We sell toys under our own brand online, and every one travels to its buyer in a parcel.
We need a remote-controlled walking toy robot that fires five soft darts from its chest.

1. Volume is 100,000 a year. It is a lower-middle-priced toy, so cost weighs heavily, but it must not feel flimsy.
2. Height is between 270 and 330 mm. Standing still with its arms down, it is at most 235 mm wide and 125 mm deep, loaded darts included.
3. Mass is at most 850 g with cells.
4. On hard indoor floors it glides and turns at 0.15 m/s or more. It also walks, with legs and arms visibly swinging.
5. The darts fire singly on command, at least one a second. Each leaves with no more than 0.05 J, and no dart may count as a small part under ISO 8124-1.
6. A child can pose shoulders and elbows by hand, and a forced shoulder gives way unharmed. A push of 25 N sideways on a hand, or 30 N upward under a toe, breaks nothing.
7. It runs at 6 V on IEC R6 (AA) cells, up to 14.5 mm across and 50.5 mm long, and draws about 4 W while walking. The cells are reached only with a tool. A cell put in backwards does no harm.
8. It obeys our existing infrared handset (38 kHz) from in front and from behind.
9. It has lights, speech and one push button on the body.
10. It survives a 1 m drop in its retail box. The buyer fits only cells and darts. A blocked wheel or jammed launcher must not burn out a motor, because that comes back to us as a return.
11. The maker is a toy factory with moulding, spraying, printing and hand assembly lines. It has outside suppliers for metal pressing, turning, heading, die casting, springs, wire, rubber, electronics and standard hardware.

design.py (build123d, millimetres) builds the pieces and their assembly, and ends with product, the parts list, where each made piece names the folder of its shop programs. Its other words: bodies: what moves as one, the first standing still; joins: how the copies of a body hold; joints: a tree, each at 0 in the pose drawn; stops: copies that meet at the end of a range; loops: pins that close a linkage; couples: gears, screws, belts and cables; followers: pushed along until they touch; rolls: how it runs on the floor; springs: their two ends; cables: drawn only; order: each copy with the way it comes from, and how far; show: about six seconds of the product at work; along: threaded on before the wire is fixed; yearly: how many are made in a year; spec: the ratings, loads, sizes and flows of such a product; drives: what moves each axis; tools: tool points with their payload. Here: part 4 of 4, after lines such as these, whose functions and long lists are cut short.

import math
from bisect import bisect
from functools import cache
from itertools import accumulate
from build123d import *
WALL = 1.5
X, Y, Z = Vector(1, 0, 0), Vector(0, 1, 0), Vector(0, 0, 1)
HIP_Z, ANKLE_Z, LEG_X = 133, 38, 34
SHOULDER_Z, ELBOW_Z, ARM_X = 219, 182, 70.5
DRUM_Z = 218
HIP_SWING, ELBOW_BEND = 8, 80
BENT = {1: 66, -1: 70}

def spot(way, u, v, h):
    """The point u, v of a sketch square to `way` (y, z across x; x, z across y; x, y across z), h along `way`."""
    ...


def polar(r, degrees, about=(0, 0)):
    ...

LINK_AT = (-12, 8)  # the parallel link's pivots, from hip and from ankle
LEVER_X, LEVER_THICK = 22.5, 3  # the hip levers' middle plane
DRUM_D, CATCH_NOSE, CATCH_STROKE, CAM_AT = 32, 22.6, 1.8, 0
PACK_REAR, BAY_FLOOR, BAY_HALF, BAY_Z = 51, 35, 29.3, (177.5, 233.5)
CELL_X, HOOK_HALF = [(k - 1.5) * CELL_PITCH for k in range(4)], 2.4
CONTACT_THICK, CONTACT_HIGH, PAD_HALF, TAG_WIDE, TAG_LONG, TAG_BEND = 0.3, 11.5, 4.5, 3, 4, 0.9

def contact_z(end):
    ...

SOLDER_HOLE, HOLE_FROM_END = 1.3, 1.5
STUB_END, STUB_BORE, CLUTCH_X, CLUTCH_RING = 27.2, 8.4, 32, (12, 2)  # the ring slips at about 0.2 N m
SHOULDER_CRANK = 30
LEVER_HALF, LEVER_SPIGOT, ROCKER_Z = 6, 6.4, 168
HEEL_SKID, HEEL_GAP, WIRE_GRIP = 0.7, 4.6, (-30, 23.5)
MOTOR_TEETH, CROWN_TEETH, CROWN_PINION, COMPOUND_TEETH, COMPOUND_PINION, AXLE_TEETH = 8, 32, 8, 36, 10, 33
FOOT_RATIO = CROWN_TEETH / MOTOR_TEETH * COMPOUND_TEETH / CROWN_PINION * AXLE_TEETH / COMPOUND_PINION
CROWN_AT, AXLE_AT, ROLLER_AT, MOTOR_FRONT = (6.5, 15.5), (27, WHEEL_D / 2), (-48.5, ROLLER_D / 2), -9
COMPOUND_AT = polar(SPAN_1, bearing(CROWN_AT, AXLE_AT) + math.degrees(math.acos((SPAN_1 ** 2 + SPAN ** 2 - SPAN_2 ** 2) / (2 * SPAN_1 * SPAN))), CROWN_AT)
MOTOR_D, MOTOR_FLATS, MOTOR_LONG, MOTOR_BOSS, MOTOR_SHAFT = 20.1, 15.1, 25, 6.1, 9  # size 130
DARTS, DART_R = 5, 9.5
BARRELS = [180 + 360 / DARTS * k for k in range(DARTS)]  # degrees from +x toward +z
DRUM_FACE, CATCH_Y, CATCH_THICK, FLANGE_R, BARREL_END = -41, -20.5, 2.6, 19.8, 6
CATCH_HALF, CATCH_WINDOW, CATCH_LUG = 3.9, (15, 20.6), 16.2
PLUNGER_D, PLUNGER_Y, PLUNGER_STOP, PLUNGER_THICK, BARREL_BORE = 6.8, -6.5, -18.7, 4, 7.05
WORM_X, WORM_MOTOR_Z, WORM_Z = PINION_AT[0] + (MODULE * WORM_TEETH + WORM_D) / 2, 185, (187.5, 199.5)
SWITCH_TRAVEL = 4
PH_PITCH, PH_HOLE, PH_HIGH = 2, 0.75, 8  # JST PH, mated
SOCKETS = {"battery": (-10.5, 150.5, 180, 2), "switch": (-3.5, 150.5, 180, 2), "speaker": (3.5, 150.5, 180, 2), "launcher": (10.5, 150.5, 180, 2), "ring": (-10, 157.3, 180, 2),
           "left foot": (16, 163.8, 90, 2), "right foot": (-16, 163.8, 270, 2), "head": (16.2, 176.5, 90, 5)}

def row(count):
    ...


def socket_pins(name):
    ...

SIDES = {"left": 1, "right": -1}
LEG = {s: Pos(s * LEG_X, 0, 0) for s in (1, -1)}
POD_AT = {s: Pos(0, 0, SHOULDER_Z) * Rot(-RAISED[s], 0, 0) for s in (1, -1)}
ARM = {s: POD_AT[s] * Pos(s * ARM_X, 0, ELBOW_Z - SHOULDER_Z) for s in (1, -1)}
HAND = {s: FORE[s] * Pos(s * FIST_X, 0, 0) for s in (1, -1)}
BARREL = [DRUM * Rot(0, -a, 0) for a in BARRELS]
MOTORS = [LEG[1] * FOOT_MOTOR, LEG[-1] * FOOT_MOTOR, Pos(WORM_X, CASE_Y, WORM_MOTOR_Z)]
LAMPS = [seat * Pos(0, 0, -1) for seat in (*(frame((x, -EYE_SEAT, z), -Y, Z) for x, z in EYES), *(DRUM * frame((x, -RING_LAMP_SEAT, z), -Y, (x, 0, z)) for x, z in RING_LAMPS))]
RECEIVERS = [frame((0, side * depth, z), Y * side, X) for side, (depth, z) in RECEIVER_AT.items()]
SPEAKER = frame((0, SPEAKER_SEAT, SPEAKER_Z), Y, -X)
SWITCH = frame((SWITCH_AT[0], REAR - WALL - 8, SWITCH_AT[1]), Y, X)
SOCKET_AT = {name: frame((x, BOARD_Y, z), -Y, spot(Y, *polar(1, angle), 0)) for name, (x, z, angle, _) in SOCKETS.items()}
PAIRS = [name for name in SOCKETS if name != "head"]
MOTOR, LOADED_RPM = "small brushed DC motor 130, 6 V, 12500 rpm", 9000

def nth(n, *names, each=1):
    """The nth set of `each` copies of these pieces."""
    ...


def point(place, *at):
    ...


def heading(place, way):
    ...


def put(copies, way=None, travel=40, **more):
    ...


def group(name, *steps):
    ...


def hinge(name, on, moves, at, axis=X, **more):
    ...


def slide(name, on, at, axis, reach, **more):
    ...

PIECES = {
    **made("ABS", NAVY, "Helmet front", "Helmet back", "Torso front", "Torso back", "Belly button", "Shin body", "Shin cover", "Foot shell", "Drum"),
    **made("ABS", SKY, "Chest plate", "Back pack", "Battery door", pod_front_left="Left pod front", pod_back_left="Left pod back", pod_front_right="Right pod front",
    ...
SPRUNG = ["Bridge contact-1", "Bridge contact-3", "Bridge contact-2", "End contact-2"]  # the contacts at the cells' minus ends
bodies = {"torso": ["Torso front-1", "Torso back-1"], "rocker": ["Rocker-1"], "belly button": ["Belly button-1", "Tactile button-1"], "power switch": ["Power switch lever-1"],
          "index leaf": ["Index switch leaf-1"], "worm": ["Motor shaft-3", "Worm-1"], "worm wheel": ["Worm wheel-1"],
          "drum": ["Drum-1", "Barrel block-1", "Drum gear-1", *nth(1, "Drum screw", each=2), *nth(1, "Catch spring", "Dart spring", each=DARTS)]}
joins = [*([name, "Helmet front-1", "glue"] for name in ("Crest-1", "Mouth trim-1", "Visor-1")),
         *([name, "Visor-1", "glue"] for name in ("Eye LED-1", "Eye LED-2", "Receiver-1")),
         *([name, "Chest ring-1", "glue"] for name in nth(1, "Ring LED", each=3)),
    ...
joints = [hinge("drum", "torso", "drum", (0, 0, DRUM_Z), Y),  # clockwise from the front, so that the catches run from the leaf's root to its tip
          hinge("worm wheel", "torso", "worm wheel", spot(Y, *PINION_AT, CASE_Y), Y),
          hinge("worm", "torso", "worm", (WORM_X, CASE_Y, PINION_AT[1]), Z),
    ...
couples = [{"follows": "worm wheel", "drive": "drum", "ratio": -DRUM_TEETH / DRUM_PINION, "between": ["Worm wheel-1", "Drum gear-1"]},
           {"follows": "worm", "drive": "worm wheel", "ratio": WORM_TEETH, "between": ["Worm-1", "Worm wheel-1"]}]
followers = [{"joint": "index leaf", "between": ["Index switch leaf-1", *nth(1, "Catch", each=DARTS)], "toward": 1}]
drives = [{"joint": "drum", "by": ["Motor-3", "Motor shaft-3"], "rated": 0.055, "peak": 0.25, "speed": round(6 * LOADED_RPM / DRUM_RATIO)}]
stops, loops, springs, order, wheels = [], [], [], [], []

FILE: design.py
for n, (side, s) in enumerate(SIDES.items(), 1):
    Side, leg, x = side.capitalize(), LEG[s], s * LEG_X
    thighs, pods = [f"{Side} {half} thigh-1" for half in ("outer", "inner")], [f"{Side} pod {half}-1" for half in ("front", "back")]
    forearms, fists = [f"{Side} {half} forearm-1" for half in ("inner", "outer")], [f"{Side} fist {half}-1" for half in ("palm", "back")]
    guards = nth(n, "Knee guard left half", "Knee guard right half")
    bodies |= {
        f"{side} leg": [*thighs, *guards, *nth(n, "Hip lever", "Shin body", "Shin cover", "Knee guard screw", "Ankle pin"), *nth(n, "Thigh screw", "Shin screw", each=2)],
        f"{side} foot": [*nth(n, "Foot shell", "Instep tread", "Sole", "Gearbox case", "Gearbox cover", "Motor", "Roller pin", "Link pin"), *nth(n, "Gearbox screw", "Gear pin", each=2), *nth(n, "Foot screw", each=4)],
        f"{side} link": nth(n, "Parallel link"),
        f"{side} rotor": nth(n, "Motor shaft", "Motor pinion"),
        f"{side} crown gear": nth(n, "Crown gear"),
        f"{side} compound gear": nth(n, "Compound gear"),
        f"{side} wheels": [*nth(n, "Axle", "Axle gear"), *nth(n, "Wheel", "Tyre", each=2)],
        f"{side} roller": nth(n, "Roller"),
        f"{side} shoulder lever": nth(n, "Shoulder lever"),
        f"{side} arm": [*pods, *nth(n, "Shoulder lens", "Clutch ring", "Upper arm body", "Upper arm cover", "Elbow ring"), *nth(n, "Pod screw", "Upper arm screw", each=2)],
        f"{side} forearm": [*forearms, *fists, *nth(n, "Fist screw"), *nth(n, "Forearm screw", each=2)]}
    joins += [[*nth(n, "Motor pinion", "Motor shaft"), "press"], *([name, f"Axle-{n}", "press"] for name in (f"Axle gear-{n}", *nth(n, "Wheel", each=2))),
              *([*nth(k, "Tyre", "Wheel"), "press"] for k in (2 * n - 1, 2 * n)), [*nth(n, "Instep tread", "Foot shell"), "glue"],
              [f"Shoulder lens-{n}", pods[0], "glue"]]
    joints += [hinge(f"{side} hip", "torso", f"{side} leg", (x, 0, HIP_Z), -X, range=[-HIP_SWING, HIP_SWING], holds_by="load"),  # the wheels swing it, through the floor
               hinge(f"{side} ankle", f"{side} leg", f"{side} foot", (x, 0, ANKLE_Z), X, range=[-HIP_SWING, HIP_SWING]),
               hinge(f"{side} link", "torso", f"{side} link", (x, LINK_AT[0], HIP_Z + LINK_AT[1]), -X, range=[-HIP_SWING, HIP_SWING]),
               *(hinge(f"{side} {name}", f"{side} foot", f"{side} {name}", (x, *at)) for name, at in
                 (("wheels", AXLE_AT), ("compound gear", COMPOUND_AT), ("crown gear", CROWN_AT), ("roller", ROLLER_AT))),
               hinge(f"{side} rotor", f"{side} foot", f"{side} rotor", (x, MOTOR_FRONT, CROWN_AT[1]), Y),
               hinge(f"{side} arm swing", "torso", f"{side} shoulder lever", (s * CLUTCH_X, 0, SHOULDER_Z), -X, range=[-16, 16]),
               hinge(f"{side} shoulder", f"{side} shoulder lever", f"{side} arm", (s * CLUTCH_X, 0, SHOULDER_Z), -X,                     holds_by=nth(n, "Clutch ring", "Shoulder lever")),  # without stops, so that a forced arm slips at any angle
               hinge(f"{side} elbow", f"{side} arm", f"{side} forearm", point(ARM[s], 0, 0, 0), -X, range=[-BENT[s], ELBOW_BEND - BENT[s]], holds_by=[f"Elbow ring-{n}", forearms[0]])]
    stops += [{"joint": f"{side} hip", "at": end, "between": [thighs[1], "Link rod-1"]} for end in (-HIP_SWING, HIP_SWING)]
    loops += [{"between": [f"{side} link", f"{side} foot"], "at": [x, LINK_AT[0], ANKLE_Z + LINK_AT[1]], "axis": list(X)},
              {"type": "slot", "between": [f"{side} leg", f"{side} shoulder lever"], "at": [s * LEVER_X, 0, SHOULDER_Z - SHOULDER_CRANK], "axis": list(X), "along": list(Z)},
              {"type": "slot", "between": [f"{side} leg", "rocker"], "at": [s * LEVER_X, 0, ROCKER_Z], "axis": list(X), "along": [-s * 0.83, 0, 0.56]}]  # a ball in a window
    couples += [{"follows": f"{side} compound gear", "drive": f"{side} wheels", "ratio": -AXLE_TEETH / COMPOUND_PINION, "between": nth(n, "Compound gear", "Axle gear")},
                {"follows": f"{side} crown gear", "drive": f"{side} compound gear", "ratio": -COMPOUND_TEETH / CROWN_PINION, "between": nth(n, "Crown gear", "Compound gear")},
                {"follows": f"{side} rotor", "drive": f"{side} crown gear", "ratio": CROWN_TEETH / MOTOR_TEETH, "between": nth(n, "Motor pinion", "Crown gear")}]
    drives += [{"joint": f"{side} wheels", "by": nth(n, "Motor", "Motor shaft"), "rated": 0.025, "peak": 0.1, "speed": round(6 * LOADED_RPM / FOOT_RATIO)}]
    wheels += [[f"{side} wheels", *nth(n, "Tyre", each=2)], [f"{side} roller", f"Roller-{n}"]]
    out, down, halves = X * s, Vector(heading(POD_AT[s], Y)), [thighs[0], f"@{side} inner thigh"][::s]
    order += [
        group(f"{side} motor", put(nth(n, "Motor", "Motor shaft")), put(f"Motor pinion-{n}", Y, 10)),
        group(f"{side} axle", put(f"Axle-{n}"), put(f"Axle gear-{n}", X, 25)),
        *(group(f"wheel {k}", put(f"Wheel-{k}"), put(f"Tyre-{k}", X if k % 2 else -X, 10)) for k in (2 * n - 1, 2 * n)),
        group(f"{side} gearbox", put(f"Gearbox case-{n}"), put([*nth(n, "Gear pin", each=2), f"Link pin-{n}"], -X, 20), put(f"Crown gear-{n}", -X, 20), put(f"@{side} motor", -X, 20), put(f"Compound gear-{n}", -X, 20),
              put(f"@{side} axle", -X), put(f"Parallel link-{n}", -X, 20), put(f"Gearbox cover-{n}", -X, 20), put(nth(n, "Gearbox screw", each=2), -X, 20),
              put(f"@wheel {2 * n - 1}", X, 10), put(f"@wheel {2 * n}", -X, 10)),
        group(f"{side} roller", put(f"Roller-{n}"), put(f"Roller pin-{n}", X, 20)),
        group(f"{side} foot", put(f"Sole-{n}"), put(f"@{side} roller", Z, 20), put(f"@{side} gearbox", Z, 20), put(f"Foot shell-{n}", Z, 150), put(nth(n, "Foot screw", each=4), -Z, 20),
              put(f"Instep tread-{n}", Z, 10), put(f"Ankle pin-{n}", X, 50)),
        group(f"{side} inner thigh", put(thighs[1]), put(f"Hip lever-{n}", out, 15)),
        group(f"{side} leg", put(f"Shin body-{n}"), put(halves[0], -X), put(f"@{side} foot", -X, 60), put(halves[1], -X), put(f"Shin cover-{n}", -X),
              put(nth(n, "Shin screw", each=2), -X), put(nth(n, "Thigh screw", each=2), -out), put(guards[0], X), put(guards[1], -X), put(f"Knee guard screw-{n}", -X, 20)),
        group(f"{side} fist", put(fists[0]), put(fists[1], out), put(f"Fist screw-{n}", out)),
        group(f"{side} forearm", put(forearms[0]), put(f"Elbow ring-{n}", X, 10)),
        group(f"{side} lower arm", put(f"Upper arm body-{n}"), put(f"@{side} forearm", -X), put(f"Upper arm cover-{n}", -X), put(nth(n, "Upper arm screw", each=2), -X),
              put(f"@{side} fist", out), put(forearms[1], out), put(nth(n, "Forearm screw", each=2), out)),
        group(f"{side} arm", put(pods[0]), put(f"Shoulder lens-{n}", down), put(f"@{side} lower arm", down, 130), put(pods[1], down), put(nth(n, "Pod screw", each=2), down),
              put(f"Clutch ring-{n}", -out, 12), put(f"Shoulder lever-{n}", -out, 16))]

DART_FLIGHT, darts = 90, []  # a dart leaves at about 6 m/s and flies freely
for n, (barrel, angle) in enumerate(zip(BARREL, BARRELS), 1):
    bodies |= {f"catch {n}": nth(n, "Catch"), f"plunger {n}": nth(n, "Plunger"), f"dart {n}": nth(n, "Dart shaft", "Dart head")}
    joins += [[*nth(n, "Dart head", "Dart shaft"), "overmould"]]
    tail, inward, fires = point(barrel, DART_R, PLUNGER_Y, 0), heading(barrel, -X), (angle - CAM_AT) % 360
    joints += [slide(f"catch {n}", "drum", point(barrel, CATCH_LUG, CATCH_Y - CATCH_THICK / 2, 0), inward, [0, CATCH_STROKE]),
               slide(f"dart {n}", "drum", tail, -Y, [0, DART_FLIGHT], comes_out=True, after={"drum": fires}, holds_by=nth(n, "Catch", "Dart shaft")),
               slide(f"plunger {n}", "drum", tail, -Y, [0, PLUNGER_Y - PLUNGER_STOP])]
    followers += [{"joint": f"catch {n}", "between": [f"Catch-{n}", "Torso front-1"], "toward": -1}, {"joint": f"plunger {n}", "between": nth(n, "Plunger", "Dart shaft"), "toward": 1}]
    springs += [{"copy": f"Catch spring-{n}", "from": ["drum", point(barrel, CATCH_LUG, CATCH_Y - CATCH_THICK / 2, 0)], "to": [f"catch {n}", point(barrel, CATCH_WINDOW[1], CATCH_Y - CATCH_THICK / 2, 0)]},
                {"copy": f"Dart spring-{n}", "from": ["drum", point(barrel, DART_R, BARREL_END - 1, 0)], "to": [f"plunger {n}", point(barrel, DART_R, PLUNGER_Y + PLUNGER_THICK, 0)]}]
    darts += [group(f"dart {n}", put(f"Dart shaft-{n}"), put(f"Dart head-{n}", -Y, 20)), put(f"@dart {n}", -Y, 58, aside={f"Catch-{n}": [c * CATCH_STROKE for c in inward]})]

order += [
    group("hips", put("Hip block-1"), put(["Hip shaft-1", "Link rod-1"], X, 80), put("Rocker-1", Z, 15), put("@left leg", X), put("@right leg", -X)),  # carried by its two thighs
    group("eyes", put("Visor-1"), put(["Eye LED-1", "Eye LED-2", "Receiver-1"], Y, 15)),
    group("nape", put("Helmet back-1"), put("Receiver-2", -Y, 30)),
    group("head", put("Helmet front-1"), put("@eyes", Y), put(["Crest-1", "Mouth trim-1"], -Y, 20), put("@nape", Y), put(nth(1, "Helmet screw", each=2), Y, 50)),
    group("drum", put("Barrel block-1"), put(nth(1, "Plunger", each=DARTS), Y, 20), put(nth(1, "Dart spring", each=DARTS), Y, 20), put("Drum gear-1", Y, 20), put("Drum screw-2", Y, 20),
          put(nth(1, "Catch", each=DARTS), -Y, 10), put(nth(1, "Catch spring", each=DARTS), -Y, 10), put("Drum-1", -Y, 10), put("Drum screw-1", -Y)),
    group("worm drive", put(["Motor-3", "Motor shaft-3"]), put("Worm-1", Z, 12)),
    group("launcher", put("Launcher cover-1"), put("Worm wheel pin-1", -Y, 20), put("@worm drive", -Y, 20), put("Worm wheel-1", -Y, 20), put("Launcher case-1", -Y, 20), put(nth(1, "Launcher screw", each=2), Y, 20)),
    *(group(f"contact {n}", put(name), put(f"Cell spring-{n}", Z * (-1) ** n, 10)) for n, name in enumerate(SPRUNG, 1)),
    group("pack", put("Back pack-1"), put("Door insert-1", Y, 15), put("End contact-1", Y, 25), *(put(f"@contact {n + 1}", Y, 25) for n in range(len(SPRUNG)))),
    group("ring", put("Chest ring-1"), put(nth(1, "Ring LED", each=3), Y, 12)),
    group("plate", put("Chest plate-1"), put("@ring", Y, 60), put("Belly button-1", Y, 60), put("Belly trim-1", -Y, 10)),
    group("board", put("Main board-1"), put(["Tactile switch-1", "Tactile button-1"], -Y, 10), put(["Index switch-1", "Index switch leaf-1"], -Y, 10),
          put([*nth(1, "Socket", each=len(PAIRS)), "Head socket-1"], -Y, 10)),
    group("front", put("Torso front-1"), put(["Left mesh panel-1", "Right mesh panel-1", "Hip disc-1", "Hip disc-2"], -Y, 10), put("@plate", -Y, 60), put(nth(1, "Plate screw", each=4), Y, 60)),
    put("Torso back-1"), put("@pack", Y, 50), put(nth(1, "Pack screw", each=4), Y),  # the pack's plug goes through the window first
    put("Speaker-1", -Y, 60), put(["Power switch-1", "Power switch lever-1"], -Y, 60), put("@launcher", -Y, 60), put(nth(1, "Ear screw", each=2), -Y, 60), put("@drum", -Y, 60), put("@hips", -Y, 100),
    *(put(f"@{side} arm", turn={"at": [0, 0, SHOULDER_Z - SHOULDER_CRANK], "axis": list(X), "angle": 25}, path=[[0, 0, 7.4], [0, -120, 0]]) for side in SIDES),  # its crank's pin drops into the fork, and it swings home
    put("@head", -Y, 60), put("@board", -Y, 60), put(nth(1, "Board screw", each=2), -Y, 60),
    put([*nth(1, "Plug", each=len(PAIRS)), "Head plug-1"], -Y, 60),  # only the ring's lead comes from the front half, and its loop lets that be held 80 off
    put("@front", -Y, 130), put(nth(1, "Torso screw", each=6), Y, 70),
    put(["Cell-1", "Cell-3"], Y, 25), put(["Cell-2", "Cell-4"], Y, 25), put("Battery door-1", path=[[0, 0, 1.4], [0, 15, 0]]), put("Door screw-1", Y, 15), *darts]

# ---------------------------------------------------------------- wiring
def wire(colour, *stations, d=0.9):
    """A lead through stations of (body, point) or (body, point, direction)."""
    points = [Vector(station[1]) for station in stations]
    ways = [station[2] if len(station) > 2 else (points[k + 1] - points[k]).normalized() + (points[k] - points[k - 1]).normalized() for k, station in enumerate(stations)]
    return {"d": d, "finish": f"{colour} plastic", "through": [[station[0], [round(c, 2) for c in p], [round(c, 3) for c in Vector(w).normalized()]] for station, p, w in zip(stations, points, ways)]}


def plug(name, pin, way=-Y):
    return "torso", point(SOCKET_AT[name], row(SOCKETS[name][3])[pin], 0, PH_HIGH), way


def via(body, *points, place=Location(), side=1):
    return [(body, point(place, side * x, y, z)) for x, y, z in points]


def beside(route, offset):
    return [(body, Vector(at) + offset) for body, at in route]


def twin(name, route, ends, spread=(0.35, 0.35, 0.35), d=0.9):
    """The red and the black lead from a plug."""
    return [wire(colour, plug(name, k), *beside(route, Vector(spread) * (1 - 2 * k)), *ends[k], d=d) for k, colour in enumerate(("red", "black"))]


def leg_of(body, lamp, k, way=Z):
    return body, point(lamp, 1.25 - 2.5 * k, 0, -4), heading(lamp, way)


def under_board(name, x=None):
    """From a plug of the lowest row, round the board's lower edge and over the link rod's sleeve."""
    at = SOCKETS[name][0]
    return via("torso", (at, -27.8, 146.4), (at, -22.8, 142.4), (x or at, -14, 146), (x or at, -6, 147.8))


tag = {s: ("torso", (s * CELL_X[3], BAY_FLOOR - WALL - 0.7, contact_z(-1) + TAG_BEND + TAG_LONG - HOLE_FROM_END), X * s - Z * 2) for s in (1, -1)}
cables = [
    *twin("battery", [*under_board("battery"), *via("torso", (-12, 3, 153.5), (-16, 9.5, 163), (-17.5, 14, 175), (-17.6, 21, 184), (-16.8, 28, 186.8))],
          [[*via("torso", (-18, 32.1, 185.2)), tag[-1]], [*via("torso", (-12, 32.2, 186), (0, 32.2, 185.6), (16, 32.2, 185)), tag[1]]], (0.6, 0, 0), 1.1),
    *twin("switch", [*under_board("switch", -4.4), *via("torso", (-5, 3, 152))], [[*via("torso", (x, 11.5, 160.5)), ("torso", point(SWITCH, pin, 0, -3.2), Y)] for x, pin in ((-8, 4.7), (-11.5, 0))], (0.6, 0, 0), 1.1),
    *twin("launcher", [*under_board("launcher"), *via("torso", (8.5, 5, 150))],
          [[("torso", (WORM_X + s * 5.5, 15, 152.2)), ("torso", point(MOTORS[2], s * 6.6, 0, -MOTOR_LONG - 3), Z)] for s in (1, -1)], (0.6, 0, 0)),
    *twin("speaker", [*under_board("speaker", 4.4), *via("torso", (3.6, 7, 148.5))], [[("torso", point(SPEAKER, s * 1.6, 8.6, -3.8), Y)] for s in (-1, 1)], (0.6, 0, 0)),
    *twin("ring", via("torso", (-10.5, -30.5, 153.5), (-11.5, -32, 143), (-9.5, -26, 132), (0, -21, 129.5), (9.5, -26, 132), (11.5, -32, 143), (9, -32, 154), (6.5, -26.5, 159.8), (4.5, -22.5, 165),  # the service loop lies in the pelvis
                      (1.2, -25.5, 169.7), (-1, -31.5, 171.5), (-4, -34.5, 179), (-8, -34, 190), (-14.5, -31.6, 197.5), (-17.5, -30.6, 203.5)), [[leg_of("torso", LAMPS[3], k, Z - Y * 0.3)] for k in (0, 1)], (0.5, 0, 0))]
for k, colour in enumerate(("red", "black")):
    radius = 19.2 + 1.25 - 2.5 * k
    cables += [wire(colour, leg_of("torso", LAMPS[3], k, Y * s - Z * 0.3), *(("torso", spot(Y, *polar(radius, 210 + s * a, (0, DRUM_Z)), -32.5)) for a in (30, 60, 90)),
                    leg_of("torso", lamp, k, Y * s + Z * 0.3)) for s, lamp in ((-1, LAMPS[2]), (1, LAMPS[4]))]
    cables += [wire(colour, leg_of("torso", LAMPS[1], k, -Z), ("torso", (0, -6, 279.5 - 2 * k)), leg_of("torso", LAMPS[0], k))]
neck = via("torso", (25.5, -21, 190), (23.5, -16.5, 199), (22, -10.5, 208), (22, -9, 218), (22.8, -8, 229), (21.3, -7, 236), (14, -4.5, 238.3), (6, -2, 238.8), (2.5, 0, 246), (6, -1, 256), (7, -3, 265))
colours, pins = ("red", "black", "yellow", "blue", "white"), (2.54, 0, -2.54)
ends = [*(("torso", point(RECEIVERS[0], x, 0, -4), -Y) for x in pins), *(leg_of("torso", LAMPS[1], k) for k in (0, 1))]
cables += [wire(colour, plug("head", k), ("torso", (19.6, -26.3, z + 1)), ("torso", (24 + 0.5 * (2 - k), -23.5, z / 2 + 93.5)), *beside(neck, Y * 0.7 * (2 - k)), ends[k])
           for k, colour in enumerate(colours) for _, z in [socket_pins("head")[k]]]
slack = via("torso", (-4, -7, 269.5), (-11, -1, 270), (-14, 2, 277), (-9, 2, 283), (-3.5, 4, 279))  # lets the helmet open
cables += [wire(colour, ("torso", point(RECEIVERS[0], x, 0, -4), Y), *beside(slack, Vector(0.5, 1, 0) * (x / 2.54)), ("torso", point(RECEIVERS[1], x, 0, -4), Y)) for colour, x in zip(colours, pins)]
for n, (side, s) in enumerate(SIDES.items()):
    down = [*via("torso", (19.3, -26.1, 163.6), (24, -23, 162.3), (27.4, -15.5, 160.6), (27.7, -6, 160.4), (28, -0.6, 157.3), side=s),
            *via(f"{side} leg", (-6, 1.2, 149), (-6, 6.2, 134), (-5.5, 2, 115), (-3.2, 1.5, 90), (-3.8, -0.5, 78), (-6.5, -7, 62), (-12, -18, 47), place=LEG[s], side=s),
            *via(f"{side} foot", (-12.2, -21.5, 33), (-11.3, -25.5, 25.3), (-11, *WIRE_GRIP), (-11, -34.5, 22), place=LEG[s], side=s)]
    cables += twin(f"{side} foot", down, [[*via(f"{side} foot", (-8.5, -39.5, CROWN_AT[1] - h * 0.8), place=LEG[s], side=s), (f"{side} foot", point(MOTORS[n], h, 0, -MOTOR_LONG - 3), X * s + Y)] for h in (-6.6, 6.6)])

STRIDE = 2 * (HIP_Z - ANKLE_Z) * math.sin(math.radians(HIP_SWING))
product = {
    "name": "Remote-controlled walking toy robot with a dart launcher",
    "yearly": 100000,
    "pieces": PIECES,
    "bodies": bodies,
    "joins": joins,
    "joints": joints,
    "stops": stops,
    "loops": loops,
    "couples": couples,
    "followers": followers,
    "springs": springs,
    "rolls": {"along": [0, -1, 0], "wheels": wheels},
    "drives": drives,
    "tools": [{"on": "Drum-1", "at": [0, DRUM_FACE, DRUM_Z], "payload_kg": 0.008},  # five darts; the fists are closed and carry nothing
              *({"on": f"{side.capitalize()} fist back-1", "at": point(HAND[s], 0, 0, -95), "payload_kg": 0} for side, s in SIDES.items())],
    # Rails: 6 V from four AA cells, by a plugged pair; through the slide switch (the only stop: it cuts all drives) on a pair of its own, a 1.5 A resettable fuse and a MOSFET against reversed cells; 0.7 A running.
    #   3.3 V, 15 mA, from an MCP1703 for the ATtiny1626, the voice chip and both infrared receivers. Leads have JST PH plugs (2 A) at the board and are soldered at their far ends; 28 AWG, and 24 AWG for cells and switch.
    # Motors: up to 0.3 A running; stalled 1 A on a full 6 V, and 0.5 to 0.75 A on the cells. Each bridge has a 0.15 ohm shunt, which limits it to 1 A, and which the controller reads: over 0.42 A for 0.5 s it cuts that motor off.
    # Foot motors: one bridge each of a DRV8847, by a pair through torso floor, thigh and shin. The controller ramps each start over 0.3 s.
    # Launcher motor: a bridge of a second DRV8847, by a pair under its gearbox. It shorts the motor when the index switch on the board opens: the drum runs on 10 degrees at most, of 17 before the next catch meets the cam.
    # Speaker: a WTN6 voice chip with 40 s of sound, whose PWM drives the other bridge of that DRV8847; by a pair through the pelvis. Belly button: the tactile switch on the board.
    # Lamps (60 mA): one AO3400A, and a resistor for each group; a pair to the ring, and five leads through the neck for eyes and receivers.
    # The handset is an infrared controller of its own; the front and the rear receiver share one input.
    "cables": cables,
    "order": order,
    "show": [{"move": {"power switch": SWITCH_TRAVEL}, "seconds": 0.3}, {"light": True, "seconds": 0.3},
             *({"move": {"left hip": HIP_SWING * (-1) ** k, "roll": round(STRIDE * (k + 0.5))}, "seconds": 0.5} for k in range(4)),
             {"move": {"left hip": 0, "roll": 200}, "seconds": 0.9},
             {"move": {"left shoulder": 85, "right shoulder": -40, "left elbow": -BENT[1], "right elbow": ELBOW_BEND - BENT[-1]}, "seconds": 0.7},
             {"move": {"left shoulder": 0, "right shoulder": 75, "left elbow": 0, "right elbow": -BENT[-1]}, "seconds": 0.7},
             {"move": {"right shoulder": 0, "right elbow": 0}, "seconds": 0.5},
             {"move": {"drum": (BARRELS[3] - CAM_AT) % 360}, "seconds": 0.6}, {"move": {"dart 4": DART_FLIGHT}, "seconds": 0.4}],
    "spec": {"size": [212, None, 300], "volts": 6, "watts": 4,
             "grams": 655},
}
